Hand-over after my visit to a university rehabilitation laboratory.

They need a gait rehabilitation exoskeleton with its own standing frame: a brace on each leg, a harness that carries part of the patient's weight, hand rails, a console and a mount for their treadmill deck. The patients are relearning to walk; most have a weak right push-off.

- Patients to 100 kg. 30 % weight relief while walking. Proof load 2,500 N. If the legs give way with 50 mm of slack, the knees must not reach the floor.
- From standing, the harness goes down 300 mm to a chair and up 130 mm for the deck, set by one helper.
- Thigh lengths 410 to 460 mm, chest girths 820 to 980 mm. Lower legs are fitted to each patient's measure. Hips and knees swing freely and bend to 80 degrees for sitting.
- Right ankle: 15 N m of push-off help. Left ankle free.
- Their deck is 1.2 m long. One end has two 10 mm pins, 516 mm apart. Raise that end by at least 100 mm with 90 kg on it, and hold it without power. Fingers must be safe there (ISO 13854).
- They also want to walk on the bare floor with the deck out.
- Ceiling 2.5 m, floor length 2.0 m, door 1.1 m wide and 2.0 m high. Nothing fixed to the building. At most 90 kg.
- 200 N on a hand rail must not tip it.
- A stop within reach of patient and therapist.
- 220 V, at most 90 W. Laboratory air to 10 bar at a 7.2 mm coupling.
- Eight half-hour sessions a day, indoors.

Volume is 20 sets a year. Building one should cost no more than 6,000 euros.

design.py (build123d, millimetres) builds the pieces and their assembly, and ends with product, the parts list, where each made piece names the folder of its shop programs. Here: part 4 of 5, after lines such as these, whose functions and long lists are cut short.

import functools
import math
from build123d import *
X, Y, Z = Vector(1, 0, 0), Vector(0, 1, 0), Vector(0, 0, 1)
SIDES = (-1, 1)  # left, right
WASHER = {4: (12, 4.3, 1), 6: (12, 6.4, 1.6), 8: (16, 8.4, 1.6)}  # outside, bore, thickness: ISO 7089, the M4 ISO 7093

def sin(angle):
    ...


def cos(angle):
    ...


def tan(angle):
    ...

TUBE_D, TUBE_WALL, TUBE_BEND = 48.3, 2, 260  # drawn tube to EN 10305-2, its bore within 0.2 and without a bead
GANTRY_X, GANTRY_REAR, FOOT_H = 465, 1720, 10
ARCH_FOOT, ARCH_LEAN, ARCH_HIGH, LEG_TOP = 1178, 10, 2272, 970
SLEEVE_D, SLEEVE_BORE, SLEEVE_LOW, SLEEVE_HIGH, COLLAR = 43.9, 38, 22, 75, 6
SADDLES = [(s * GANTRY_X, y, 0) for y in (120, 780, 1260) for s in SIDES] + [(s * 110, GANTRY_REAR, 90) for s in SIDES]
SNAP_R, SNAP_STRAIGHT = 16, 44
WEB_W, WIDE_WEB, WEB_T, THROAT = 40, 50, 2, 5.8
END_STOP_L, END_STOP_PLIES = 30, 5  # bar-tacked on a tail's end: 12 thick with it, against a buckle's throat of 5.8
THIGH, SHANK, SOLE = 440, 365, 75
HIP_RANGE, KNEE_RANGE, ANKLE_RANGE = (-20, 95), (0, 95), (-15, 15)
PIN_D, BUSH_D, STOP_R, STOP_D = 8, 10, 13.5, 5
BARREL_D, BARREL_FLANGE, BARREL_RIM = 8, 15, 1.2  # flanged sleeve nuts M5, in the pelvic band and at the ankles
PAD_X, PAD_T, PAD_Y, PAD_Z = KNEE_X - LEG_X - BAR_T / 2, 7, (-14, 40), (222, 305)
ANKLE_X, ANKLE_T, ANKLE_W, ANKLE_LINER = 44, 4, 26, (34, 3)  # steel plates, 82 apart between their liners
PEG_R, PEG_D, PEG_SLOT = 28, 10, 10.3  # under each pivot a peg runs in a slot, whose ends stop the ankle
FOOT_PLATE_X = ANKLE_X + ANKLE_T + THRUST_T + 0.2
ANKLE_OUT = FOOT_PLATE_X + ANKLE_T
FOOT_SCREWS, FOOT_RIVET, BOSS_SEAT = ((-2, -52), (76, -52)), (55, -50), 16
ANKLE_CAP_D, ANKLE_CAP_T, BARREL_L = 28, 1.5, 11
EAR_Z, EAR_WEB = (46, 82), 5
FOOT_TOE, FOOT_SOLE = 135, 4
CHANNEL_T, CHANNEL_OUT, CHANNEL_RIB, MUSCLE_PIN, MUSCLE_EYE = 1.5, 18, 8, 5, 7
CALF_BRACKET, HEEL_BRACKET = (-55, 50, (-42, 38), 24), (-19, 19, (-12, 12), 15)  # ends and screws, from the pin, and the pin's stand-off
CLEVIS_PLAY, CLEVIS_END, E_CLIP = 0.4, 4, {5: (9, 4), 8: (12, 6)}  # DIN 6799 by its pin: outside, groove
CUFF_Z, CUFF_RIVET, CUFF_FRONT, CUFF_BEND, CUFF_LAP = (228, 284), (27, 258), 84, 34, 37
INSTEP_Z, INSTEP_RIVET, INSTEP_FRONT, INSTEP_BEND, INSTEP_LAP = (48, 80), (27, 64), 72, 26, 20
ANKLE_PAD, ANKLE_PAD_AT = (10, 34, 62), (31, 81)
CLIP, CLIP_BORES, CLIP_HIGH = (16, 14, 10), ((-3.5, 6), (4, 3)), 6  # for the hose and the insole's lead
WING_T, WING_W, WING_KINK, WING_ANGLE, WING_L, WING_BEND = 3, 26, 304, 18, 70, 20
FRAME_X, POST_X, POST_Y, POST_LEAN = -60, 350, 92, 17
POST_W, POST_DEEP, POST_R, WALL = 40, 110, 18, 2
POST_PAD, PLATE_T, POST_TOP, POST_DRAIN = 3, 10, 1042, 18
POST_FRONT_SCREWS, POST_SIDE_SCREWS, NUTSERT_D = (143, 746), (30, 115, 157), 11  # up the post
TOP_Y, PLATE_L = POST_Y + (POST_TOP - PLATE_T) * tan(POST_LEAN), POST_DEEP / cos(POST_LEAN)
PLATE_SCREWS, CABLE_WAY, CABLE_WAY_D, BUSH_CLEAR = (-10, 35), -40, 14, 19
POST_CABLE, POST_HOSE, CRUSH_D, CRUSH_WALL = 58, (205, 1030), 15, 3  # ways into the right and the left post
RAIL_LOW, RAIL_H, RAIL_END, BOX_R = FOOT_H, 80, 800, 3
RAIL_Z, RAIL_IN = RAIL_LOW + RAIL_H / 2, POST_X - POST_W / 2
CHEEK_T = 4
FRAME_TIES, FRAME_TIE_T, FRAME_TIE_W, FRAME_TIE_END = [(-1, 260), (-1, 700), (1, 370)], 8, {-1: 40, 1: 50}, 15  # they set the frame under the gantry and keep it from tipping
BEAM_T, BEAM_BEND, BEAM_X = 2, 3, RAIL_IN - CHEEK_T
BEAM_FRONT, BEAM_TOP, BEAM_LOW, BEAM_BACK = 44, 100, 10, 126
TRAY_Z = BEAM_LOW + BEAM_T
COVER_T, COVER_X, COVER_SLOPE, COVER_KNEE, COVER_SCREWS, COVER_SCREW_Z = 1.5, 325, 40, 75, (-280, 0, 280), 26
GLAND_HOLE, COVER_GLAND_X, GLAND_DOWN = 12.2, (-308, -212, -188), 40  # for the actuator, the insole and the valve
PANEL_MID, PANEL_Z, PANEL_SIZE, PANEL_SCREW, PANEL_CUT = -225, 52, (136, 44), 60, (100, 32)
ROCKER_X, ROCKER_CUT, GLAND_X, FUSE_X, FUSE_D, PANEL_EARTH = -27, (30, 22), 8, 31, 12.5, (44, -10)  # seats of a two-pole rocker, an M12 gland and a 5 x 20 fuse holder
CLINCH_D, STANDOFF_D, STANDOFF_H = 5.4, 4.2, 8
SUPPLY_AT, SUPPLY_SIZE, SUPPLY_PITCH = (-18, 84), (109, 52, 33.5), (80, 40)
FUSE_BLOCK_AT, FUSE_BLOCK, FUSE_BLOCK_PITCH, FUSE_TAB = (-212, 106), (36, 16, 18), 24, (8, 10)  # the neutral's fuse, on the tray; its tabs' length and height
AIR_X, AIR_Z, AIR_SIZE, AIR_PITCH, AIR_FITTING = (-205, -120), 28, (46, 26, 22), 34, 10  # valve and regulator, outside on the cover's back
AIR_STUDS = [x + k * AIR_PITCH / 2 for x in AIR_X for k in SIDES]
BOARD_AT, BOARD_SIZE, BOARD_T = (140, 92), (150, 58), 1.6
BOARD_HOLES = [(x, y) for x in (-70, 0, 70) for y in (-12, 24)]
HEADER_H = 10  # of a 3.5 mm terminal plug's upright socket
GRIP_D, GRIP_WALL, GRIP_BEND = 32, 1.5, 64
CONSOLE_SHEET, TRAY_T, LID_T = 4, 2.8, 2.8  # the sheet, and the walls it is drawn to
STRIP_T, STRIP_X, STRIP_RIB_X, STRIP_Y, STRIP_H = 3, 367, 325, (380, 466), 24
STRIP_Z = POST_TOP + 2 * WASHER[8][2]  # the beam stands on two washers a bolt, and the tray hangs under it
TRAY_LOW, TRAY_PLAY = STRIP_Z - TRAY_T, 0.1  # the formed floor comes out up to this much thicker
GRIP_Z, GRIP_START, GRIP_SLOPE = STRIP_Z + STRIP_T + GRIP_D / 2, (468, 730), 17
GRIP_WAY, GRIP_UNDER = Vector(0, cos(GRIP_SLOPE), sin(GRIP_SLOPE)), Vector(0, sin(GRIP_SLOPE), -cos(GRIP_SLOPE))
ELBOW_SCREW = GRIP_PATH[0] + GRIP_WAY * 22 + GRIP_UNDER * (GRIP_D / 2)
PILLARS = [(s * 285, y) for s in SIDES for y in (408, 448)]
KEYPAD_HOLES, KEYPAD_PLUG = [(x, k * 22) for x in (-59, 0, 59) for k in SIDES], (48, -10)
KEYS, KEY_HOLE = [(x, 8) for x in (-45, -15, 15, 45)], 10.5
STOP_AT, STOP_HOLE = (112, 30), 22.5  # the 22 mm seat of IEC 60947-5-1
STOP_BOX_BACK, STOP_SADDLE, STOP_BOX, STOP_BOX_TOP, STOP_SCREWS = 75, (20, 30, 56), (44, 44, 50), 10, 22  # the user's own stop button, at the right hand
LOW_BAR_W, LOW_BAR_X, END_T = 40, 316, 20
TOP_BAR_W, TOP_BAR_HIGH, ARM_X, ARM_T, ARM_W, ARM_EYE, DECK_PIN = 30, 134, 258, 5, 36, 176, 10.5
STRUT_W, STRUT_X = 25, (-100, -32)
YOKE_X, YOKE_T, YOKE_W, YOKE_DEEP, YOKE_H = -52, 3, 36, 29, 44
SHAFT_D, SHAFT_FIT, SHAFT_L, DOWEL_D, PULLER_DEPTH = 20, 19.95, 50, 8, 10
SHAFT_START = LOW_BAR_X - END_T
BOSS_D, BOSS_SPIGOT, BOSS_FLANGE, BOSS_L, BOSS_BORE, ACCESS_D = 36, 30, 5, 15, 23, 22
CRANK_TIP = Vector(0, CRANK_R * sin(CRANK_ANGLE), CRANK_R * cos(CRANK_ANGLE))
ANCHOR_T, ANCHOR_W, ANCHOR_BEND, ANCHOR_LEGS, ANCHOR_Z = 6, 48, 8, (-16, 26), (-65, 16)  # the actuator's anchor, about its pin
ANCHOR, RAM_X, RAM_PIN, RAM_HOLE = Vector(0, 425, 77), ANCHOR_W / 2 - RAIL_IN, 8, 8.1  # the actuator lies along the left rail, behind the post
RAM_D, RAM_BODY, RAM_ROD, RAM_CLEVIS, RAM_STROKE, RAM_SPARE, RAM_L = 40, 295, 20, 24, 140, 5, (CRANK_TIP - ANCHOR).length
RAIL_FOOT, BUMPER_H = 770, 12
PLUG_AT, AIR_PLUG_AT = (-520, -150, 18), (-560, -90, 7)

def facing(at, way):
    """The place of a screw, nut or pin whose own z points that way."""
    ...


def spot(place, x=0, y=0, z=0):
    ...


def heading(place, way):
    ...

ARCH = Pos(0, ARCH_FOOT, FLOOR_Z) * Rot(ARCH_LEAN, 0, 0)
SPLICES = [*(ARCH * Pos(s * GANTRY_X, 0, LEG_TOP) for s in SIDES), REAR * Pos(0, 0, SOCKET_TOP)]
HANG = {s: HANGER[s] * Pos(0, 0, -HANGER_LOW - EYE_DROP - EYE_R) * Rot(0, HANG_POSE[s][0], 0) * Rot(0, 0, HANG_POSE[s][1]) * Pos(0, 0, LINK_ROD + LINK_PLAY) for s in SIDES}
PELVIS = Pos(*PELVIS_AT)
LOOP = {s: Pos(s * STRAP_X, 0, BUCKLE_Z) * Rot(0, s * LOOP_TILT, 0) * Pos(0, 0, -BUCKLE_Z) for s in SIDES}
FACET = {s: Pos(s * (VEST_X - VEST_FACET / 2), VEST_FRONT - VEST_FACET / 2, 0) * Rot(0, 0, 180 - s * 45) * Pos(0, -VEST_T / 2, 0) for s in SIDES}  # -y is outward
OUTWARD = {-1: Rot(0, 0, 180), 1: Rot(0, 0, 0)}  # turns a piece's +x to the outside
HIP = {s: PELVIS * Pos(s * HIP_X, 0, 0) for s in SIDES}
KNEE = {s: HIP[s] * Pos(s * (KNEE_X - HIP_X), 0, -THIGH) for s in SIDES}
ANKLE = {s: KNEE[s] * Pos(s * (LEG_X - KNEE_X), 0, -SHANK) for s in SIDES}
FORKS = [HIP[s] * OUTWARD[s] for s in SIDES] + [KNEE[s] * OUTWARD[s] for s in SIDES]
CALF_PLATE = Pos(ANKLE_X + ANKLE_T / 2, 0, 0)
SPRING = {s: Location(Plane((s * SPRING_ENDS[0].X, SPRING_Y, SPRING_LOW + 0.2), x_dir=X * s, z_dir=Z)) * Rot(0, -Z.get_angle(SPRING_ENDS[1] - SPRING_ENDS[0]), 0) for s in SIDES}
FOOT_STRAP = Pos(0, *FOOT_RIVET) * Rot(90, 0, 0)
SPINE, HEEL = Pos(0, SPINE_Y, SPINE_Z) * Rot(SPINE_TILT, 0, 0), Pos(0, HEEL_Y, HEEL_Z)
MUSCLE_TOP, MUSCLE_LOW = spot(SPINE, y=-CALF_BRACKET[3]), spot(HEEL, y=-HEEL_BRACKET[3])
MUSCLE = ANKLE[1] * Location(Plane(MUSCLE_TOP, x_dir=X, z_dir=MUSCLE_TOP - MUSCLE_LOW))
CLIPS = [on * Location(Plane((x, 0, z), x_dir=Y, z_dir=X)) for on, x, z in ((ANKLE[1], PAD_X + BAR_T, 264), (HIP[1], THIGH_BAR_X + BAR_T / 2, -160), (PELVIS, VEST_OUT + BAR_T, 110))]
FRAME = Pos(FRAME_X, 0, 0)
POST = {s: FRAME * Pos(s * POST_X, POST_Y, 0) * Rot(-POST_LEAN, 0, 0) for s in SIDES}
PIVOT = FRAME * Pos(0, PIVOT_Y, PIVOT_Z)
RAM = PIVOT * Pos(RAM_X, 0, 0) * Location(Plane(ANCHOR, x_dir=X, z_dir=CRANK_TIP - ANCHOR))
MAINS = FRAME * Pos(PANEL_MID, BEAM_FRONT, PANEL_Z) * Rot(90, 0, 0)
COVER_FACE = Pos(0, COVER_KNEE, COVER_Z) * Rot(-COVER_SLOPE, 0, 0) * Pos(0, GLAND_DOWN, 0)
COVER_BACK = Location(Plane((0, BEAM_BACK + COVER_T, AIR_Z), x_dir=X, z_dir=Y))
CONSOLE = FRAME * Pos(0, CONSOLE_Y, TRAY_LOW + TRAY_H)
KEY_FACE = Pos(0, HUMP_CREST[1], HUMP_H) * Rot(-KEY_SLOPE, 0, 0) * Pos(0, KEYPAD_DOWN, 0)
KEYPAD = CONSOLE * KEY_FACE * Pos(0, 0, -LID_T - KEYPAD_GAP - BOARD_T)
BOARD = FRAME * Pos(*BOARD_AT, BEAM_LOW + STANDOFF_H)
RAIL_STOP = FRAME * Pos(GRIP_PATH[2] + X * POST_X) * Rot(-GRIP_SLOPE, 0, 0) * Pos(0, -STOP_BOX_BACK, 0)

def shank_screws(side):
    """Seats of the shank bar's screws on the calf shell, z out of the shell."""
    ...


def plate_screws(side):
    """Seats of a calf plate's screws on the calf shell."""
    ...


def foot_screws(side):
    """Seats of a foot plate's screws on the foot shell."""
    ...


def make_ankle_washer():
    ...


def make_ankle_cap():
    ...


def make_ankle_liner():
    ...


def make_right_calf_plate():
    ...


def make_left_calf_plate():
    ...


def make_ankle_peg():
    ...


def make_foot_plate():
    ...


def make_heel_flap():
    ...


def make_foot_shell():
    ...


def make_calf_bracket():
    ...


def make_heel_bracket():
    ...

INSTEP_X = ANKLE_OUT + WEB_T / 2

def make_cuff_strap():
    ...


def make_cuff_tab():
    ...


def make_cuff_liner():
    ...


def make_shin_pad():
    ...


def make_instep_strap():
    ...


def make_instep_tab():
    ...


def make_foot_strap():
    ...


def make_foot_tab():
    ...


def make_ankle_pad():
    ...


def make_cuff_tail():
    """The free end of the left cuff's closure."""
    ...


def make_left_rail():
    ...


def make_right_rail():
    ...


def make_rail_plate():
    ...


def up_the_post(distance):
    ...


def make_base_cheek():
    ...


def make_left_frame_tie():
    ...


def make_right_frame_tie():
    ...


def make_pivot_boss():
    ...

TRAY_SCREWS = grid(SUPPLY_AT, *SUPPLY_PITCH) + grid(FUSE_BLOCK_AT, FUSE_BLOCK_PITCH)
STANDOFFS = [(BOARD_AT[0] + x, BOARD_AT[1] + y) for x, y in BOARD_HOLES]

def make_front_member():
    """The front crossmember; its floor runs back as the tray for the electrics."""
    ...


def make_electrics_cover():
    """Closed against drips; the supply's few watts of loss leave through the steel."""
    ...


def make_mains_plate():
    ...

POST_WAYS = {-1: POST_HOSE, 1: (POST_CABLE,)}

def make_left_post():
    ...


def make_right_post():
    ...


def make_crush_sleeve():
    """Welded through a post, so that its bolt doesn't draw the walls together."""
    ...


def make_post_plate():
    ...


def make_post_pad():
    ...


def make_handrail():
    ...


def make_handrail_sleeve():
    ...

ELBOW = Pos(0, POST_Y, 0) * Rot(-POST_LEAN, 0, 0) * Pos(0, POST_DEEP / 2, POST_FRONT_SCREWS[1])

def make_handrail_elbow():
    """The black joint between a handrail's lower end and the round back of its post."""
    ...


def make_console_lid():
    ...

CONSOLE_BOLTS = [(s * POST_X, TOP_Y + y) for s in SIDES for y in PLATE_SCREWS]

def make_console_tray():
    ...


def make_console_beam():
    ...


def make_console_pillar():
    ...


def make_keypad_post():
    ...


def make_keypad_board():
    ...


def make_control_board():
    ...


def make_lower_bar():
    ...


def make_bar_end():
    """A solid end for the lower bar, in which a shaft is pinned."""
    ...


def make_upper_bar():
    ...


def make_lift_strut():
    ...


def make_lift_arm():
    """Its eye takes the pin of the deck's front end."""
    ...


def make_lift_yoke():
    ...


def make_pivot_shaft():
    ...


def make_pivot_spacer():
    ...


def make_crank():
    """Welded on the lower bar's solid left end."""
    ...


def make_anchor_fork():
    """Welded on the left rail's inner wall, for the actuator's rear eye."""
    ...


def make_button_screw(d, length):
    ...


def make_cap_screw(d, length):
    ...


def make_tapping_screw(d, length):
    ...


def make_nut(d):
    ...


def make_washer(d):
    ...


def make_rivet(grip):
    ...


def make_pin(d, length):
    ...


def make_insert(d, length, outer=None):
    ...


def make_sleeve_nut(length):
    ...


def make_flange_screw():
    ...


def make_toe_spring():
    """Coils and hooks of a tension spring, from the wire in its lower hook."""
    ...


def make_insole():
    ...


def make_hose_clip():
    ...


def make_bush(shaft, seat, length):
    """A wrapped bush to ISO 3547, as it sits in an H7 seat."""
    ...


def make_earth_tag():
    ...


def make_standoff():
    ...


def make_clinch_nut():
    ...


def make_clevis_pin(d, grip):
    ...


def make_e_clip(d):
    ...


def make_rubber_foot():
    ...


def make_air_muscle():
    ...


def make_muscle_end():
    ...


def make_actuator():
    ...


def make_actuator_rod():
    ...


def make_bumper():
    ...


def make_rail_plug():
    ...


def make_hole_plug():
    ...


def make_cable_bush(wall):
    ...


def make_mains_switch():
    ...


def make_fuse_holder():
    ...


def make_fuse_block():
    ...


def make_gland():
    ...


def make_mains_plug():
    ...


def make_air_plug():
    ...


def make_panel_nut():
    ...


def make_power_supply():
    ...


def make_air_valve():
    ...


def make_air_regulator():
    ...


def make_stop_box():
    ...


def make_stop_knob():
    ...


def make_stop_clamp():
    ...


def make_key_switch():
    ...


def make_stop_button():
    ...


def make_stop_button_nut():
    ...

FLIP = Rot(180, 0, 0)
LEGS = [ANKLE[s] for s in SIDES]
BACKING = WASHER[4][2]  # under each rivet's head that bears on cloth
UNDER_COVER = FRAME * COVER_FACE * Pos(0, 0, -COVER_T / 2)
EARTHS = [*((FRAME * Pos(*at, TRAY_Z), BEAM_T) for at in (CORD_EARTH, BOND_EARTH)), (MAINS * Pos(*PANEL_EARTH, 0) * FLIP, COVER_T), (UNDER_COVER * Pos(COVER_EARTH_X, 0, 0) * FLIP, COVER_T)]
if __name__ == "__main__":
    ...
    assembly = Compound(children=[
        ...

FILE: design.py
        *[ANKLE[s] * seat * Pos(0, 0, WING_T) * make_button_screw(5, 8) for s in SIDES for seat in shank_screws(-s)[:2]],  # Wing screw
        *[at * make_cuff_strap() for at in LEGS],  # Cuff strap
        *[at * make_cuff_tab() for at in LEGS],  # Cuff tab
        ANKLE[-1] * Pos(0, CUFF_FRONT + 1.5 * WEB_T, 0) * make_cuff_tail(),  # Cuff tail-1
        *[at * make_cuff_liner() for at in LEGS],  # Cuff liner
        *[at * make_shin_pad() for at in LEGS],  # Shin pad
        *[at * facing((k * (PAD_X + WEB_T), *CUFF_RIVET), X * k) * make_washer(4) for at in LEGS for k in SIDES],  # Cuff washer
        *[at * facing((k * (PAD_X + WEB_T + BACKING), *CUFF_RIVET), X * k) * make_rivet(BACKING + WEB_T + PAD_T) for at in LEGS for k in SIDES],  # Cuff rivet
        *[at * make_instep_strap() for at in LEGS],  # Instep strap
        *[at * make_instep_tab() for at in LEGS],  # Instep tab
        *[at * facing((k * (INSTEP_X + WEB_T / 2), *INSTEP_RIVET), X * k) * make_washer(4) for at in LEGS for k in SIDES],  # Instep washer
        *[at * facing((k * (INSTEP_X + WEB_T / 2 + BACKING), *INSTEP_RIVET), X * k) * make_rivet(BACKING + WEB_T + EAR_WEB) for at in LEGS for k in SIDES],  # Instep rivet
        *[ANKLE[s] * Pos(-s * (INSTEP_X + (WEB_T + ANKLE_PAD[0]) / 2), *ANKLE_PAD_AT) * make_ankle_pad() for s in SIDES],  # Ankle pad
        *[at * make_heel_flap() for at in LEGS],  # Heel flap
        *[at * CALF_PLATE.inverse() * make_left_calf_plate() for at in LEGS],  # Left calf plate
        *[at * CALF_PLATE * make_right_calf_plate() for at in LEGS],  # Right calf plate
        *[at * facing((k * ANKLE_X, 0, -PEG_R), X * k) * make_ankle_peg() for at in LEGS for k in SIDES],  # Ankle peg
        *[at * facing((k * ANKLE_X, 0, 0), X * -k) * make_ankle_liner() for at in LEGS for k in SIDES],  # Ankle liner
        *[at * make_foot_shell() for at in LEGS],  # Foot shell
        *[at * Pos(k * (FOOT_PLATE_X + ANKLE_T / 2), 0, 0) * make_foot_plate() for at in LEGS for k in SIDES],  # Foot plate

        *[at * seat * make_insert(5, 6) for at in LEGS for seats in (plate_screws, foot_screws) for k in SIDES for seat in seats(k)],  # Plate insert
        *[at * seat * Pos(0, 0, ANKLE_T) * make_button_screw(5, 10) for at in LEGS for seats in (plate_screws, foot_screws) for k in SIDES for seat in seats(k)],  # Plate screw
        *[at * FOOT_STRAP * make_foot_strap() for at in LEGS],  # Foot strap
        *[at * FOOT_STRAP * make_foot_tab() for at in LEGS],  # Foot tab
        *[at * facing((k * (ANKLE_OUT + WEB_T), *FOOT_RIVET), X * k) * make_washer(4) for at in LEGS for k in SIDES],  # Foot washer
        *[at * facing((k * (ANKLE_OUT + WEB_T + BACKING), *FOOT_RIVET), X * k) * make_rivet(BACKING + WEB_T + ANKLE_T) for at in LEGS for k in SIDES],  # Foot rivet
        *[at * SPRING[k] * make_toe_spring() for at in LEGS for k in SIDES],  # Toe spring
        ANKLE[1] * Pos(0, 0, FOOT_SOLE - SOLE) * make_insole(),  # Insole-1
        *[at * facing((k * ANKLE_X, 0, 0), X * -k) * make_sleeve_nut(BARREL_L) for at in LEGS for k in SIDES],  # Ankle nut
        *[at * facing((k * (ANKLE_X + ANKLE_T), 0, 0), X * k) * make_ankle_washer() for at in LEGS for k in SIDES],  # Ankle washer
        *[at * facing((k * FOOT_PLATE_X, 0, 0), X * k) * make_bush(BARREL_D, BUSH_D, ANKLE_T) for at in LEGS for k in SIDES],  # Ankle bush
        *[at * facing((k * (ANKLE_X + BARREL_L), 0, 0), X * -k) * make_ankle_cap() for at in LEGS for k in SIDES],  # Ankle cap
        *[at * facing((k * (ANKLE_X + BARREL_L), 0, 0), X * k) * make_flange_screw() for at in LEGS for k in SIDES],  # Ankle screw
        *[at * SPINE * make_calf_bracket() for at in LEGS],  # Calf bracket
        *[at * HEEL * make_heel_bracket() for at in LEGS],  # Heel bracket
        *[at * on * facing((0, 0, z), -Y) * make_insert(4, 6) for at in LEGS for on, size in ((SPINE, CALF_BRACKET), (HEEL, HEEL_BRACKET)) for z in size[2]],  # Bracket insert
        *[at * on * facing((0, -CHANNEL_T, z), -Y) * make_button_screw(4, 6) for at in LEGS for on, size in ((SPINE, CALF_BRACKET), (HEEL, HEEL_BRACKET)) for z in size[2]],  # Bracket screw
        MUSCLE * make_air_muscle(),  # Air muscle-1
        MUSCLE * make_muscle_end(),  # Muscle end-1
        *[ANKLE[1] * facing(at + X * (CHANNEL_OUT / 2), X) * make_clevis_pin(MUSCLE_PIN, CHANNEL_OUT) for at in (MUSCLE_TOP, MUSCLE_LOW)],  # Muscle pin
        *[ANKLE[1] * Location(Plane(at - X * (CHANNEL_OUT / 2 + CLEVIS_PLAY), x_dir=Y, z_dir=-X)) * make_e_clip(MUSCLE_PIN) for at in (MUSCLE_TOP, MUSCLE_LOW)],  # Muscle clip
        *[at * make_hose_clip() for at in CLIPS],  # Hose clip

        FRAME * make_front_member(),  # Front member-1
        *[FRAME * Pos(s * (RAIL_IN - CHEEK_T / 2), 0, 0) * make_base_cheek() for s in SIDES],  # Base cheek
        FRAME * Pos(-POST_X, 0, RAIL_Z) * make_left_rail(),  # Left rail-1
        FRAME * Pos(POST_X, 0, RAIL_Z) * make_right_rail(),  # Right rail-1
        *[POST[s] * Pos(0, POST_DEEP / 2, 0) * make_rail_plate() for s in SIDES],  # Rail plate
        *[Pos(s * GANTRY_X, y, FOOT_H) * OUTWARD[s] * make_left_frame_tie() for s, y in FRAME_TIES if s < 0],  # Left frame tie
        *[Pos(s * GANTRY_X, y, FOOT_H) * make_right_frame_tie() for s, y in FRAME_TIES if s > 0],  # Right frame tie
        *[Pos(s * GANTRY_X, y, FOOT_H + TUBE_D) * make_button_screw(6, 55) for s, y in FRAME_TIES],  # Tie screw
        PIVOT * Pos(ANCHOR + X * RAM_X) * make_anchor_fork(),  # Anchor fork-1
        *[PIVOT * facing((s * (RAIL_IN - BOSS_FLANGE), 0, 0), X * s) * make_pivot_boss() for s in SIDES],  # Pivot boss
        *[PIVOT * facing((s * (RAIL_IN - BOSS_FLANGE), 0, 0), X * s) * make_bush(SHAFT_D, BOSS_BORE, BOSS_L) for s in SIDES],  # Pivot bush
        *[FRAME * Pos(s * POST_X, RAIL_END, RAIL_Z) * make_rail_plug() for s in SIDES],  # Rail plug
        *[PIVOT * facing((s * (RAIL_IN + POST_W), 0, 0), X * s) * make_hole_plug() for s in SIDES],  # Hole plug
        *[FRAME * Pos(s * POST_X, RAIL_FOOT, RAIL_LOW) * make_rubber_foot() for s in SIDES],  # Rubber foot

        PIVOT * make_lower_bar(),  # Lower bar-1
        *[PIVOT * Pos(s * (LOW_BAR_X - END_T / 2), 0, 0) * Rot(0, s * 90, 0) * make_bar_end() for s in SIDES],  # Bar end
        *[PIVOT * Pos(s * ARM_X, 0, 0) * make_lift_arm() for s in SIDES],  # Lift arm
        *[PIVOT * Pos(x, 0, 0) * make_lift_strut() for x in STRUT_X],  # Lift strut
        PIVOT * Pos(0, 0, TOP_BAR_HIGH) * make_upper_bar(),  # Upper bar-1
        PIVOT * Pos(YOKE_X, -TOP_BAR_W / 2 + BOX_R, TOP_BAR_HIGH + TOP_BAR_W / 2) * make_lift_yoke(),  # Lift yoke-1
        PIVOT * facing((0, -LOW_BAR_W / 2, 0), -Y) * make_bumper(),  # Bumper-1
        *[PIVOT * Pos(s * SHAFT_START, 0, 0) * Rot(0, s * 90, 0) * make_pivot_shaft() for s in SIDES],  # Pivot shaft
        *[PIVOT * facing((s * LOW_BAR_X, 0, 0), X * s) * make_pivot_spacer() for s in SIDES],  # Pivot spacer
        *[PIVOT * facing((s * (LOW_BAR_X - END_T / 2), -LOW_BAR_W / 2, 0), Y) * make_pin(DOWEL_D, LOW_BAR_W) for s in SIDES],  # Bar dowel
        PIVOT * Pos(RAM_X, 0, 0) * make_crank(),  # Crank-1
        PIVOT * facing(CRANK_TIP + X * (RAM_X + RAM_CLEVIS / 2), X) * make_clevis_pin(RAM_PIN, RAM_CLEVIS),  # Crank pin-1
        RAM * make_actuator(),  # Actuator-1
        RAM * make_actuator_rod(),  # Actuator rod-1
        PIVOT * facing(ANCHOR + X * (RAM_X + ANCHOR_W / 2), X) * make_clevis_pin(RAM_PIN, ANCHOR_W),  # Anchor pin-1
        *[PIVOT * Location(Plane(at + X * (RAM_X - grip / 2 - CLEVIS_PLAY), x_dir=-Z, z_dir=-X)) * make_e_clip(RAM_PIN) for at, grip in ((CRANK_TIP, RAM_CLEVIS), (ANCHOR, ANCHOR_W))],  # Anchor clip

        POST[-1] * make_left_post(),  # Left post-1
        POST[1] * make_right_post(),  # Right post-1
        *[FRAME * Pos(s * POST_X, POST_Y + face * tan(POST_LEAN), z) * make_post_plate() for s in SIDES for z, face in ((POST_PAD, POST_PAD + PLATE_T), (POST_TOP - PLATE_T, POST_TOP - PLATE_T))],  # Post plate
        *[FRAME * Pos(s * POST_X, POST_Y + (POST_PAD + PLATE_T) * tan(POST_LEAN), 0) * make_post_pad() for s in SIDES],  # Post pad
        *[POST[s] * facing((0, -POST_DEEP / 2, z), Y) * make_crush_sleeve() for s in SIDES for z in POST_FRONT_SCREWS],  # Crush sleeve
        *[POST[s] * facing((-s * POST_W / 2, 0, z), X * -s) * make_insert(8, 15, NUTSERT_D) for s in SIDES for z in POST_SIDE_SCREWS],  # Rivet nut
        PIVOT * facing((0, -LOW_BAR_W / 2, 0), -Y) * make_insert(8, 15, NUTSERT_D),  # Rivet nut-7
        *[POST[s] * facing((-s * (POST_W / 2 + CHEEK_T), 0, z), X * -s) * make_button_screw(8, 16) for s in SIDES for z in POST_SIDE_SCREWS],  # Cheek screw
        *[POST[s] * facing((0, -POST_DEEP / 2, z), -Y) * make_button_screw(8, 120) for s in SIDES for z in POST_FRONT_SCREWS],  # Post screw
        *[FRAME * Pos(s * POST_X, 0, 0) * make_handrail() for s in SIDES],  # Handrail
        *[FRAME * Pos(x, y, STRIP_Z + STRIP_T) * make_handrail_sleeve() for x, y in CONSOLE_BOLTS],  # Handrail sleeve
        *[FRAME * Pos(s * POST_X, 0, 0) * ELBOW * make_handrail_elbow() for s in SIDES],  # Handrail elbow
        *[FRAME * Pos(s * POST_X, 0, 0) * ELBOW * facing((0, 0, 0), -Y) * make_insert(8, 12) for s in SIDES],  # Elbow insert
        *[FRAME * facing(ELBOW_SCREW + X * (s * POST_X), GRIP_UNDER) * make_tapping_screw(4.8, 16) for s in SIDES],  # Elbow screw
        CONSOLE * make_console_tray(),  # Console tray-1
        *[POST[s] * facing((-s * POST_W / 2, 0, z), X * -s) * make_cable_bush(WALL) for s in SIDES for z in POST_WAYS[s]],  # Post bush
        FRAME * Pos(POST_X, TOP_Y + CABLE_WAY, POST_TOP) * make_cable_bush(PLATE_T),  # Console bush-1
        *[FRAME * Pos(x, y, POST_TOP + k * WASHER[8][2]) * make_washer(8) for k in range(2) for x, y in CONSOLE_BOLTS],  # Console washer
        FRAME * Pos(0, 0, STRIP_Z) * make_console_beam(),  # Console beam-1
        *[FRAME * Pos(x, y, GRIP_Z + GRIP_D / 2) * make_cap_screw(8, 50) for x, y in CONSOLE_BOLTS],  # Console bolt
        CONSOLE * make_console_lid(),  # Console lid-1
        *[FRAME * Pos(x, y, STRIP_Z + STRIP_T) * make_console_pillar() for x, y in PILLARS],  # Console pillar
        *[FRAME * Pos(x, y, TRAY_LOW - TRAY_PLAY) * FLIP * make_tapping_screw(4.2, 16) for x, y in PILLARS],  # Pillar screw
        KEYPAD * make_keypad_board(),  # Keypad board-1
        *[KEYPAD * Pos(x, y, BOARD_T) * make_key_switch() for x, y in KEYS],  # Key switch
        *[KEYPAD * Pos(x, y, BOARD_T) * make_keypad_post() for x, y in KEYPAD_HOLES],  # Keypad post
        *[KEYPAD * Pos(x, y, 0) * FLIP * make_tapping_screw(2.9, 9.5) for x, y in KEYPAD_HOLES],  # Keypad screw
        CONSOLE * KEY_FACE * Pos(*STOP_AT, 0) * make_stop_button(),  # Stop button-1
        CONSOLE * KEY_FACE * Pos(*STOP_AT, -LID_T - 5) * make_stop_button_nut(),  # Stop button nut-1
        RAIL_STOP * make_stop_box(),  # Stop box-1
        RAIL_STOP * Pos(STOP_SADDLE[0] + STOP_BOX[0] / 2, 0, STOP_BOX_TOP) * make_stop_knob(),  # Stop knob-1
        RAIL_STOP * make_stop_clamp(),  # Stop clamp-1
        *[RAIL_STOP * facing((-STOP_SADDLE[0], 0, k * STOP_SCREWS), -X) * make_button_screw(4, 30) for k in SIDES],  # Stop screw

        FRAME * Location(Plane(PLUG_AT, x_dir=Y, z_dir=-X)) * make_mains_plug(),  # Mains plug-1
        MAINS * make_mains_plate(),  # Mains plate-1
        MAINS * Pos(ROCKER_X, 0, COVER_T) * make_mains_switch(),  # Mains switch-1
        MAINS * Pos(GLAND_X, 0, COVER_T) * make_gland(),  # Cord gland-1
        MAINS * Pos(FUSE_X, 0, COVER_T) * make_fuse_holder(),  # Fuse holder-1
        *[MAINS * Pos(x, 0, -3) * make_panel_nut() for x in (GLAND_X, FUSE_X)],  # Panel nut
        *[MAINS * Pos(s * PANEL_SCREW, 0, -BEAM_T) * FLIP * make_clinch_nut() for s in SIDES],  # Clinch nut
        *[FRAME * facing((x, BEAM_BACK - BEAM_T, COVER_SCREW_Z), -Y) * make_clinch_nut() for x in COVER_SCREWS],  # Clinch nut
        *[MAINS * Pos(s * PANEL_SCREW, 0, COVER_T) * make_button_screw(4, 8) for s in SIDES],  # Cover screw
        *[FRAME * facing((x, BEAM_BACK + COVER_T, COVER_SCREW_Z), Y) * make_button_screw(4, 8) for x in COVER_SCREWS],  # Cover screw
        *[at * Pos(0, 0, -wall) * make_pin(4, 12) for at, wall in EARTHS],  # Earth stud
        *[at * make_earth_tag() for at, _ in EARTHS],  # Earth tag
        *[at * Pos(0, 0, 0.8) * make_nut(4) for at, _ in EARTHS],  # Earth nut
        FRAME * Pos(*SUPPLY_AT, TRAY_Z) * make_power_supply(),  # Power supply-1
        FRAME * Pos(*FUSE_BLOCK_AT, TRAY_Z) * make_fuse_block(),  # Fuse block-1
        *[FRAME * Pos(x, y, BEAM_LOW) * FLIP * make_button_screw(3, 6) for x, y in TRAY_SCREWS],  # Tray screw
        *[FRAME * Pos(x, y, BEAM_LOW) * make_standoff() for x, y in STANDOFFS],  # Standoff
        BOARD * make_control_board(),  # Control board-1
        *[BOARD * Pos(x, y, BOARD_T) * make_button_screw(3, 6) for x, y in BOARD_HOLES],  # Board screw
        FRAME * make_electrics_cover(),  # Electrics cover-1
        FRAME * COVER_BACK * Pos(AIR_X[0], 0, 0) * make_air_valve(),  # Air valve-1
        FRAME * COVER_BACK * Pos(AIR_X[1], 0, 0) * make_air_regulator(),  # Air regulator-1
        *[FRAME * COVER_BACK * Pos(x, 0, -COVER_T) * make_pin(4, 30) for x in AIR_STUDS],  # Air stud
        *[FRAME * COVER_BACK * Pos(x, 0, AIR_SIZE[2]) * make_nut(4) for x in AIR_STUDS],  # Air nut
        *[UNDER_COVER * Pos(x, 0, COVER_T) * make_gland() for x in COVER_GLAND_X],  # Cover gland
        *[UNDER_COVER * Pos(x, 0, -3) * make_panel_nut() for x in COVER_GLAND_X],  # Panel nut
        FRAME * Location(Plane(AIR_PLUG_AT, x_dir=Y, z_dir=-X)) * make_air_plug(),  # Air plug-1
    ])

    def made(material, finish, *names, **more):
        return {name: {"folder": name.lower().replace(" ", "_"), "material": material, "finish": finish, **more} for name in names}

    def standard(name, *names, **more):
        return {piece: {"bought": name, **more} for piece in names}

    def unit(name, material, finish, *names, **more):
        return standard(name, *names, material=material, finish=finish, **more)

    def thread(male, d, pitch, start, end):
        return {"male": male, "d": d, "pitch": pitch, "from": start, "to": end}

    def tapped(spots):
        return [thread(False, 3, 0.5, (x, y, 0), (x, y, 7)) for x, y in spots]

    def copies(name, *numbers):
        return [f"{name}-{k}" for k in numbers]

    def run(name, first, last):
        return copies(name, *range(first, last + 1))

    def share(name, side, each=1):
        """The copies of a piece that belong to the left or the right side."""
        return run(name, 1, each) if side < 0 else run(name, each + 1, 2 * each)

    def one(name, side):
        return share(name, side)[0]

    def calf_plates(side):
        return [one("Left calf plate", side), one("Right calf plate", side)]

    def joined(how, first, *others):
        return [[first, other, how] for other in others]

    def pairs(how, firsts, seconds):
        return [[a, b, how] for a, b in zip(firsts, seconds)]

    def put(what, way=None, travel=30):
        return {"put": [what] if isinstance(what, str) else what, **({"from": Vector(way).normalized(), "travel": travel} if way is not None else {})}

    def in_place(what, how):
        return {**put(what), "in_place": how}

    def group(name, steps, way, travel):
        return [{"group": name, "steps": steps}, put("@" + name, way, travel)]

    def each_side(steps):
        return [step for s in SIDES for step in steps(s)]

    NAME = {-1: "Left", 1: "Right"}
    WHITE, BLACK_CLOTH, GREY_WEB = "#eeeeea paint", "#1d1e22 fabric", "#62656c fabric"

    def hanger_steps(s):
        axis, down, across = (heading(HANG[s], way) for way in (Y, -Z, X))
        bolts, washers, nuts = (share(name, s, 5) for name in ("Cross bolt", "Cross washer", "Cross nut"))
        plates, spools = list(zip(share("Spool link", s, 2), share("Spreader", s, 2))), share("Spool", s, 4)
        steps = [put(list(plates[0])), put(bolts[1:], -axis, 80), put(spools[:2] + share("Strap roller", s, 2), axis, 80), put(one("Stop link", s), axis, 60), put(spools[2:], axis, 60),
                 in_place(one("Elastic belt", s), "wound"), put(list(plates[1]), axis), put(washers[1:], axis), put(nuts[1:], axis)]
        return [put(one("Hanger body", s), Y, 60), put(one("Hanger cap", s), -Y, 40), put([*share("Hanger screw", s, 2), one("Hanger bolt", s)], -Y), put(one("Eye bolt", s), -Z),
                {**put(one("Carabiner", s), down + across * 0.25, 60), "turn": {"at": spot(HANG[s], z=-SNAP_R), "axis": axis, "angle": 115}},
                put(one("Carabiner gate", s), -across),
                *group(f"{NAME[s]} spools", steps, down, 40), put(share("Bar spacer", s, 2), across, 40), put(bolts[0], -axis, 80), put(washers[0], axis), put(nuts[0], axis)]

    def hinge_steps(k, at):
        return [put(f"Hinge screw-{k}", heading(at, X)), put(f"Stop pin-{k}", heading(at, X))]

    def head_steps(k, at):
        across = heading(at, X)
        return [put(f"Hinge bush-{k}", across), put(f"Thrust washer-{2 * k - 1}", -across), put(f"Thrust washer-{2 * k}", across)]

    def leg_steps(s):
        hip, knee = (1, 3) if s < 0 else (2, 4)
        up, ahead, back = (heading(ANKLE[s], way) for way in (Z, Y, -Y))
        spine, slant = heading(ANKLE[s] * SPINE, -Y), heading(ANKLE[s] * shank_screws(s)[2], Z)
        inserts, brackets, screws = share("Shell insert", s, 5), share("Bracket insert", s, 4), share("Bracket screw", s, 4)

        def both(name, way=X):
            return [put(copy, way * side) for copy, side in zip(share(name, s, 2), SIDES)]

        def plate_steps(k, side):
            seats, first = heading(ANKLE[s] * plate_screws(side)[0], Z), 2 * k
            plate = [put(calf_plates(s)[k]), put(share("Ankle peg", s, 2)[k], X * side), put(share("Ankle nut", s, 2)[k], X * -side), put(share("Ankle liner", s, 2)[k], X * -side)]
            return [put(held[first:first + 2], seats), *group(f"{NAME[s]} calf plate {k + 1}", plate, seats, 30), put(holding[first:first + 2], seats), put(share("Ankle washer", s, 2)[k], X * side)]

        def foot_plate_steps(k, side):
            plate = [put(share("Foot plate", s, 2)[k]), put(share("Ankle bush", s, 2)[k], X),
                     *(put(copy, X * side) for copy in (one("Foot tab" if side < 0 else "Foot strap", s), share("Foot washer", s, 2)[k], share("Foot rivet", s, 2)[k]))]
            return [*group(f"{NAME[s]} foot plate {k + 1}", plate, X * side, 80), put(holding[4 + 2 * k:6 + 2 * k], X * side)]

        held, holding = share("Plate insert", s, 8), share("Plate screw", s, 8)
        foot = [put(one("Foot shell", s)), put(held[4:6], -X), put(held[6:], X), put(brackets[2:], back), put(one("Heel bracket", s), back), put(screws[2:], back), *[put("Insole-1", up, 80)] * (s > 0)]
        shank = [put(one("Calf shell", s)), put(inserts[:2], X * s), put(inserts[2], slant), put(inserts[3:], X * -s), put(brackets[:2], spine), put(one("Heel flap", s), ahead, 100),
                 put(one("Calf bracket", s), spine), put(screws[:2], spine), put(f"{NAME[s]} shank bar-1", X * s), put(share("Shank screw", s, 3)[:2], X * s), put(share("Shank screw", s, 3)[2], slant),
                 put(one("Knee wing", s), X * -s), put(share("Wing screw", s, 2), X * -s),
                 *group(f"{NAME[s]} cuff", [put(one("Cuff strap", s)), put(one("Cuff liner", s), back, 60), put(one("Shin pad", s), back, 60)], ahead, 60),
                 put(one("Cuff tab", s), ahead, 60), *both("Cuff washer"), *both("Cuff rivet"),
                 *(step for k, side in enumerate(SIDES) for step in plate_steps(k, side)),
                 put(one("Instep strap", s), ahead, 60), put(one("Instep tab", s), ahead, 60), *both("Instep washer"), *both("Instep rivet"), put(one("Ankle pad", s), X * -s),
                 *group(f"{NAME[s]} foot", foot, -up, 60), *(step for k, side in enumerate(SIDES) for step in foot_plate_steps(k, side)),
                 *both("Ankle cap"), *both("Ankle screw"), *both("Toe spring"), *head_steps(knee, FORKS[knee - 1])]
        if s < 0:
            shank += [put("Cuff tail-1", ahead)]
        else:
            shank += [put(["Air muscle-1", "Muscle end-1"], back, 60), put(run("Muscle pin", 1, 2), X), put(run("Muscle clip", 1, 2), back), put("Hose clip-1", X)]
        thigh = [put(one("Knee fork", s)), put(f"{NAME[s]} thigh bar-1", X * s), put(share("Thigh screw", s, 2), X * s), *[put("Hose clip-2", X)] * (s > 0),
                 *group(f"{NAME[s]} shank", shank, -up, 60), *hinge_steps(knee, FORKS[knee - 1]), *head_steps(hip, FORKS[hip - 1])]
        return [*group(f"{NAME[s]} leg", thigh, -up, 60), *hinge_steps(hip, FORKS[hip - 1])]

    def post_steps(s):
        front = heading(POST[s], -Y)
        weldment = [put(f"{NAME[s]} post-1"), put(share("Crush sleeve", s, 2), front, 120), put(share("Post plate", s, 2)[0], -Z), put(share("Post plate", s, 2)[1], Z), put(share("Rivet nut", s, 3), X * -s), put(one("Post pad", s), -Z)]
        return [*group(f"{NAME[s]} post", weldment, X * s, 60), put(share("Cheek screw", s, 3), X * -s), put(share("Post screw", s, 2)[0], front, 130)]

    def handrail_steps(s):
        elbow = [put(one("Handrail elbow", s)), put(one("Elbow insert", s), heading(POST[s], -Y))]
        steps = [put(one("Handrail", s)), put(share("Handrail sleeve", s, 2), Z, 40), *group(f"{NAME[s]} elbow", elbow, -GRIP_WAY, 50), put(one("Elbow screw", s), GRIP_UNDER)]
        return [*group(f"{NAME[s]} handrail", steps, Y + Z * 0.3, 200), put(share("Post screw", s, 2)[1], heading(POST[s], -Y), 130), put(share("Console bolt", s, 2), Z, 60)]

    LEAN, KEY_WAY, COVER_WAY = heading(ARCH, Z), heading(KEY_FACE, Z), heading(COVER_FACE, Z)
    BASE_STEPS = [
        put("Floor tube-1"), put(run("Tube doubler", 3, 4), Z), put(run("Arch leg", 1, 2), LEAN), put("Tube doubler-1", Z), put("Post socket-1", Z), put(run("Splice sleeve", 1, 2), LEAN), put("Splice sleeve-3", Z),
        put(run("Saddle foot", 1, len(SADDLES)), -Z), put(run("Saddle screw", 1, len(SADDLES)), -Z)]
    LEG_SPLICE, POST_SPLICE = (spot(at, z=COLLAR + SLEEVE_HIGH / 2) for at in SPLICES[1:])
    SET_DOWN = Vector(0, LEG_SPLICE.Y - (LEG_SPLICE.Z - POST_SPLICE.Z) / tan(ARCH_LEAN), POST_SPLICE.Z)  # arch and rear post come down together, on the flat arc that enters all three sleeves
    GANTRY_STEPS = [
        {"group": "gantry base", "steps": BASE_STEPS}, {"put": ["@gantry base"], "path": [[0, 0, 15], [0, 900, 0]]}, put(run("Tie screw", 1, len(FRAME_TIES)), Z, 60),
        {"group": "arch", "steps": [put("Arch-1"), put("Tube doubler-2", Y), put("Stay cradle-1", Y), *group("rear post", [put("Rear post-1"), put("Stay plug-1", -Y, 70)], Y, 80), put(run("Stay bolt", 1, 2), Z)]},
        {**put("@arch", Z, 100), "turn": {"at": SET_DOWN, "axis": X, "angle": 1}},
        *(put(washer, heading(at, Y * side)) for k, at in enumerate(SPLICES) for washer, side in zip(run("Gantry washer", 2 * k + 1, 2 * k + 2), SIDES)),
        put(run("Gantry bolt", 1, 2), -heading(ARCH, Y), 70), put(run("Gantry nut", 1, 2), heading(ARCH, Y)), put("Gantry bolt-3", -Y, 70), put("Gantry nut-3", Y),
        *each_side(hanger_steps)]
    VEST_STEPS = [
        put("Vest-1"), put("Belt tab-1", Y), put("Belt tab-2", -Y),
        *each_side(lambda s: [put([one("Leg tab", s), one("Leg buckle", s)], Y), put([one("Front tab", s), one("Front buckle", s)], heading(FACET[s], -Y))]),
        *each_side(lambda s: group(f"{NAME[s]} leg loop", [put(f"{NAME[s]} leg loop-1"), put(one("Loop pad", s), X * s, 60)], heading(LOOP[s], -Z), 430)),
        *(put(copies("Loop stop", k + 1, k + 1 + END_STOP_PLIES), Y) for k in range(END_STOP_PLIES)), put("Back stiffener-1", Y),
        *each_side(lambda s: [put(one("Chest flap", s), X * s), put(f"{NAME[s]} shoulder strap-1", X * s - Y), put([one("Cam buckle", s), one("Buckle cam", s)], -Y)]),
        put("Shoulder tail-1", -X - Y), put(run("Buckle rivet", 1, 8), -Y), put("Back pad-1", Y)]
    HARNESS_STEPS = [
        put("Back tube-1"), put(run("Hip housing", 1, 2), Y, 40), put(run("Tube plug", 1, 2), Y), put(run("Trunk upright", 1, 2), Z, 60),
        put("Pelvic band-1", Y, 220),
        *each_side(lambda s: [put(share("Housing screw", s, 2), X * s, 40), put(share("Housing nut", s, 2), X * -s)]), put("Pelvic liner-1", Y, 220),
        put("Pelvic strap-1", Y, 60), put("Pelvic tab-1", Y, 60), *each_side(lambda s: [put(share("Band washer", s, 2), X * s), put(share("Band rivet", s, 2), X * s)]),
        *group("vest", VEST_STEPS, Z, 400), *each_side(lambda s: [put(share("Upright washer", s, 2), X * -s), put(share("Upright rivet", s, 2), X * s), put(share("Side pad", s, 2), X * -s)]),
        put("Hose clip-3", X), *each_side(leg_steps)]
    LIFT_STEPS = [
        put("Lower bar-1"), *each_side(lambda s: [put(one("Bar end", s), X * s)]), put(run("Lift strut", 1, 2), Z), put("Upper bar-1", Z),
        *each_side(lambda s: [put(one("Lift arm", s), X * s)]), put("Lift yoke-1", Z), put("Crank-1", Z), put("Rivet nut-7", -Y), put("Bumper-1", -Y),
        *each_side(lambda s: [put(one("Pivot spacer", s), X * s)])]
    LID_STEPS = [
        put("Console lid-1"), put(run("Console pillar", 1, 4), -Z), put(run("Keypad post", 1, 6), -KEY_WAY),
        *group("keypad", [put("Keypad board-1"), put(run("Key switch", 1, 4), KEY_WAY)], -KEY_WAY, 30), put(run("Keypad screw", 1, 6), -KEY_WAY),
        put("Stop button-1", KEY_WAY, 50), put("Stop button nut-1", -KEY_WAY, 45)]
    COVER_STEPS = [
        put("Electrics cover-1"), put(run("Air stud", 1, 4), -Y, 40), put(["Earth stud-4", *run("Cover gland", 1, 3)], COVER_WAY, 40), put(["Earth tag-4", *run("Panel nut", 3, 5)], -COVER_WAY),
        put("Earth nut-4", -COVER_WAY), put(["Air valve-1", "Air regulator-1"], Y, 40), put(run("Air nut", 1, 4), Y)]
    FRAME_STEPS = [
        *group("front member", [put("Front member-1"), put(run("Clinch nut", 1, 2), Y, 10), put(run("Clinch nut", 3, 5), -Y, 10), put(run("Standoff", 1, 6), -Z), put(run("Earth stud", 1, 2), -Z)], Z, 30),
        *each_side(lambda s: [put(one("Base cheek", s), X * s), *group(f"{NAME[s]} rail", [put(f"{NAME[s]} rail-1"), put(one("Rail plate", s), heading(POST[s], -Y)), put(one("Pivot boss", s), X * -s)], X * s, 30)]),
        put([*run("Left frame tie", 1, 2), "Right frame tie-1"], -Z), put("Anchor fork-1", X), *each_side(lambda s: [put(one("Pivot bush", s), X * -s)]), put(run("Rubber foot", 1, 2), -Z),
        *group("lifting frame", LIFT_STEPS, Z, 100), *each_side(lambda s: [put(one("Pivot shaft", s), X * s, 90), put(one("Hole plug", s), X * s)]),
        put(run("Bar dowel", 1, 2), Y, 50), put(["Actuator-1", "Actuator rod-1"], Z, 60), put(["Crank pin-1", "Anchor pin-1"], X, 60), put(run("Anchor clip", 1, 2), Z),
        put(run("Rail plug", 1, 2), Y), *each_side(post_steps), put(run("Post bush", 1, 2), X, 15), put("Post bush-3", -X, 15),
        put(run("Earth tag", 1, 2), Z), put(run("Earth nut", 1, 2), Z), {"put": ["Power supply-1"], "path": [[0, 0, 26], [0, 100, 0]]}, put("Fuse block-1", Z, 100), put(run("Tray screw", 1, len(TRAY_SCREWS)), -Z),
        {"put": ["Control board-1"], "path": [[0, 0, 22], [0, 100, 0]]}, put(run("Board screw", 1, 6), Z),
        *group("mains plate", [put("Mains plate-1"), put("Earth stud-3", -Y), put("Earth tag-3", Y), put("Earth nut-3", Y), put(["Mains switch-1", "Cord gland-1", "Fuse holder-1"], -Y, 40), put(run("Panel nut", 1, 2), Y, 40)], -Y, 40), put(run("Cover screw", 1, 2), -Y),
        *group("cover", COVER_STEPS, Y, 80), put(run("Cover screw", 3, 5), Y),
        put("Console tray-1", Z), put("Console bush-1", Z), *(put(run("Console washer", first, first + 3), Z) for first in (1, 5)), put("Console beam-1", Z, 50), *each_side(handrail_steps),
        *group("console lid", LID_STEPS, Z, 60), put(run("Pillar screw", 1, 4), -Z),
        put(["Stop box-1", "Stop knob-1"], X), put("Stop clamp-1", -X), put(run("Stop screw", 1, 2), -X, 40)]

    def leg_bodies(s):
        hip, knee = (1, 3) if s < 0 else (2, 4)
        return {
            f"{NAME[s]} thigh": [f"{NAME[s]} thigh bar-1", f"Hinge bush-{hip}", one("Knee fork", s), *share("Thigh screw", s, 2), f"Hinge screw-{knee}", f"Stop pin-{knee}", *run("Thrust washer", 2 * knee - 1, 2 * knee),
                                 *["Hose clip-2"] * (s > 0)],
            f"{NAME[s]} shank": [f"{NAME[s]} shank bar-1", f"Hinge bush-{knee}", *share("Shell insert", s, 5), *share("Shank screw", s, 3),
                                 *(one(name, s) for name in ("Calf shell", "Knee wing", "Cuff strap", "Cuff tab", "Cuff liner", "Shin pad", "Instep strap", "Instep tab", "Ankle pad", "Calf bracket", "Heel flap")),
                                 *(copy for name in ("Wing screw", "Cuff washer", "Cuff rivet", "Instep washer", "Instep rivet") for copy in share(name, s, 2)),
                                 *calf_plates(s), *(copy for name in ("Ankle peg", "Ankle liner", "Ankle nut", "Ankle washer", "Ankle cap", "Ankle screw", "Toe spring") for copy in share(name, s, 2)),
                                 *share("Plate insert", s, 8)[:4], *share("Plate screw", s, 8)[:4], *share("Bracket insert", s, 4)[:2], *share("Bracket screw", s, 4)[:2],
                                 *(["Muscle pin-1", "Muscle clip-1", "Hose clip-1"] if s > 0 else ["Cuff tail-1"])],
            f"{NAME[s]} foot": [*(one(name, s) for name in ("Foot shell", "Heel bracket", "Foot strap", "Foot tab")), *(copy for name in ("Foot plate", "Ankle bush", "Foot washer", "Foot rivet") for copy in share(name, s, 2)),
                                *share("Plate insert", s, 8)[4:], *share("Plate screw", s, 8)[4:], *share("Bracket insert", s, 4)[2:], *share("Bracket screw", s, 4)[2:],
                                *["Muscle pin-2", "Muscle clip-2", "Insole-1"] * (s > 0)]}

    def leg_joints(s):
        side, lifted = NAME[s], {"harness height": 60}  # what the toes need to swing clear of the floor
        free = {"type": "hinge", "holds_by": "load", "after": lifted}  # the user's leg moves it
        return [
            {"name": f"{side} hip", "on": "harness", "moves": f"{side} thigh", "at": HIP[s].position, "axis": X, "range": HIP_RANGE, **free},
            {"name": f"{side} knee", "on": f"{side} thigh", "moves": f"{side} shank", "at": KNEE[s].position, "axis": -X, "range": KNEE_RANGE, **free},
            {"name": f"{side} ankle", "on": f"{side} shank", "moves": f"{side} foot", "at": ANKLE[s].position, "axis": X, "range": ANKLE_RANGE, **(free if s < 0 else {"type": "hinge", "after": lifted})}]

    def leg_stops(s):
        side, (hip, knee) = NAME[s], (1, 3) if s < 0 else (2, 4)
        return [*({"joint": f"{side} hip", "at": end, "between": [f"{side} thigh bar-1", f"Stop pin-{hip}"]} for end in HIP_RANGE),
                *({"joint": f"{side} knee", "at": end, "between": [f"{side} shank bar-1", f"Stop pin-{knee}"]} for end in KNEE_RANGE),
                *({"joint": f"{side} ankle", "at": end, "between": [share("Foot plate", s, 2)[0], share("Ankle peg", s, 2)[0]]} for end in ANKLE_RANGE)]

    def side_joins(s):
        side, plies, doubler = NAME[s], share("Loop stop", s, END_STOP_PLIES), "Tube doubler-3" if s < 0 else "Tube doubler-4"
        return [
            *joined("weld", doubler, "Floor tube-1", one("Arch leg", s)), *joined("weld", one("Arch leg", s), one("Splice sleeve", s)),
            *joined("linked", one("Carabiner", s), one("Eye bolt", s)), *joined("clamp", one("Hip housing", s), "Back tube-1"),
            *joined("sew", "Vest-1", f"{side} front strap-1", f"{side} shoulder strap-1", one("Chest flap", s), f"{side} leg loop-1", one("Leg tab", s), one("Front tab", s)), *joined("sew", one("Chest flap", s), f"{side} shoulder strap-1"),
            *joined("sew", f"{side} leg loop-1", f"{side} rear strap-1", *run("Waist belt", 1, 2)), *pairs("sew", [f"{side} leg loop-1", *plies], plies),
            *joined("glue", "Vest-1", *share("Side pad", s, 2)), *joined("glue", f"{side} leg loop-1", one("Loop pad", s)), *([rivet, one("Cam buckle", s), "stake"] for rivet in share("Buckle rivet", s, 4)),
            *joined("press", one("Calf shell", s), *share("Shell insert", s, 5), *share("Bracket insert", s, 4)[:2], *share("Plate insert", s, 8)[:4]),
            *joined("press", one("Foot shell", s), *share("Bracket insert", s, 4)[2:], *share("Plate insert", s, 8)[4:]), *joined("press", one("Handrail elbow", s), one("Elbow insert", s)),
            *pairs("press", share("Foot plate", s, 2), share("Ankle bush", s, 2)), *joined("glue", one("Calf shell", s), one("Heel flap", s)),
            *(join for how, name in (("weld", "Ankle peg"), ("press", "Ankle nut"), ("glue", "Ankle liner")) for join in pairs(how, calf_plates(s), share(name, s, 2))),
            *joined("glue", one("Cuff liner", s), one("Cuff strap", s), one("Shin pad", s)), *joined("glue", one("Calf shell", s), one("Instep strap", s), one("Instep tab", s)),
            *joined("glue", one("Ankle pad", s), one("Instep strap" if s < 0 else "Instep tab", s)),
            *(join for name in ("Cuff", "Instep", "Foot") for join in joined("sew", one(f"{name} strap", s), one(f"{name} tab", s))),
            *joined("weld", one("Base cheek", s), "Front member-1", f"{side} rail-1", one("Rail plate", s)), *joined("weld", f"{side} rail-1", one("Rail plate", s), one("Pivot boss", s)),
            *joined("weld", f"{side} rail-1", *(run("Left frame tie", 1, 2) + ["Anchor fork-1"] if s < 0 else ["Right frame tie-1"])),
            *joined("press", f"{side} rail-1", one("Rail plug", s)), *joined("snap", f"{side} rail-1", one("Hole plug", s)), *joined("press", "Back tube-1", one("Tube plug", s)),
            *joined("glue", f"{side} rail-1", one("Rubber foot", s)), *joined("press", one("Pivot boss", s), one("Pivot bush", s)),
            *joined("weld", "Lower bar-1", one("Bar end", s), one("Lift arm", s), one("Lift strut", s)), *joined("weld", "Upper bar-1", one("Lift arm", s), one("Lift strut", s)),
            *joined("press", one("Bar dowel", s), one("Bar end", s)),
            *joined("weld", f"{side} post-1", *share("Post plate", s, 2), *share("Crush sleeve", s, 2)), *joined("crimp", f"{side} post-1", *share("Rivet nut", s, 3)), *joined("glue", one("Post pad", s), share("Post plate", s, 2)[0]),
            *joined("weld", one("Handrail", s), *share("Handrail sleeve", s, 2))]

    def cable(d, finish, points, *more):
        """A cable through points of the treadmill frame, and on through those of more (body, place, points); each leaves toward its neighbours."""
        bodies, spots = zip(*((body, spot(place, *p)) for body, place, run in (("frame", FRAME, points), *more) for p in run))
        ways = [((b - at).normalized() + (at - a).normalized() if a != at != b else b - a).normalized() for a, at, b in zip([spots[0], *spots], spots, [*spots[1:], spots[-1]])]
        return {"d": d, "finish": finish, "through": [[body, at, way] for body, at, way in zip(bodies, spots, ways)]}

    def through_cover(x, *heights):
        return [tuple(spot(COVER_FACE, x, 0, z)) for z in heights]

    def on_stud(at, x, y):
        return at[0] + x, at[1] + y, TRAY_Z + 1.2

    def on_panel(x, depth, up=0):
        return PANEL_MID + x, BEAM_FRONT + depth, PANEL_Z + up

    def on_fuse(end, beyond=0, up=0):
        return FUSE_BLOCK_AT[0] + end * ((FUSE_BLOCK[0] + FUSE_TAB[0]) / 2 + beyond), FUSE_BLOCK_AT[1], TRAY_Z + FUSE_TAB[1] + up

    def in_post(y, z, side=1, x=0):
        return tuple(spot(FRAME.inverse() * POST[side], x, y, z))

    def in_console(place, *at):
        return tuple(spot(FRAME.inverse() * place, *at))

    def on_board(x, y):
        return BOARD_AT[0] + x, BOARD_AT[1] + y, BEAM_LOW + STANDOFF_H + BOARD_T

    def on_header(x, y):
        return above(on_board(x, y), HEADER_H)

    def above(at, z):
        return at[0], at[1], at[2] + z

    def on_air(unit, end, beyond=0):
        return tuple(spot(COVER_BACK, AIR_X[unit] + end * (AIR_SIZE[0] / 2 + AIR_FITTING + beyond), 0, AIR_SIZE[2] / 2))

    def from_header(plug, lane):
        """From a socket of the board, along the back of the tray to the left."""
        start = on_header(*plug)
        return [start, above(start, 6), above((start[0] - 24, 116, start[2]), 14 + 3 * lane), *((x, 119 - 5 * lane, 50 + lane) for x in (40, -90, -150))]

    def leg_line(d, lane, start, end):
        """Up the left post, across behind the vest with one loose turn for the harness's travel, and down the right brace, passing each hinge on its axis."""
        aside, bore = (-1.6, 3.2)[lane], CLIP_BORES[lane][0]
        low, high = POST_HOSE
        post = [in_post(aside, z, -1, x) for x, z in ((42, low - 4), (20, low), (-2, low + 22), (-12, 400), (-12, POST_FRONT_SCREWS[1]), (-12, 900), (-2, high - 22), (20, high), (50, high))]
        slack = [(45 * sin(turn), 540 + bore + turn / 18, 1055 - 45 * cos(turn)) for turn in range(0, 361, 90)]
        clipped = [(bore, y, CLIP_HIGH) for y in (12, -12)]
        return cable(d, "black rubber", [*start, *post, (-200, 480 + bore, 1005), *slack],
                     ("harness", PELVIS, [(120, -178 + bore, 130), (200, -130 + bore, 150), (210, -40 + bore, 160 + bore)]), ("harness", CLIPS[2], clipped),
                     ("harness", HIP[1], [(18, bore, 66), (24, bore, 14)]), ("Right thigh", HIP[1], [(27, bore, -50)]), ("Right thigh", CLIPS[1], clipped),
                     ("Right thigh", KNEE[1], [(19, bore, 150), (24, bore, 20)]), ("Right shank", KNEE[1], [(20, bore, -40)]), ("Right shank", CLIPS[0], clipped),
                     ("Right shank", ANKLE[1], [(78, bore, 150), ((105, -35, 40), (68, bore, 10))[lane]]), end)

    POST_WAY = up_the_post(POST_CABLE)
    STOP_REAR = in_console(CONSOLE * KEY_FACE, STOP_AT[0] + 10, STOP_AT[1], -30)
    KEY_PLUG = in_console(KEYPAD, *KEYPAD_PLUG, 0)

    def console_cable(d, start, shift, ends):
        way = [start, above(start, 6), (start[0] + 22, start[1] - 4 + shift, 50), (290, POST_WAY[0] + shift, POST_WAY[1]), (RAIL_IN + 4, POST_WAY[0] + shift, POST_WAY[1]),
               in_post(-15 + shift, 95), in_post(-34 + shift, 130)]
        way = way[:-1] + [(POST_X + 12, *in_post(-26 + shift, z)[1:]) for z in (143, 200, 400, 600, 746, 800, 950)]
        return cable(d, "grey rubber", way + [(POST_X, TOP_Y + CABLE_WAY + shift, z) for z in (POST_TOP - 20, POST_TOP + 10)] + ends)
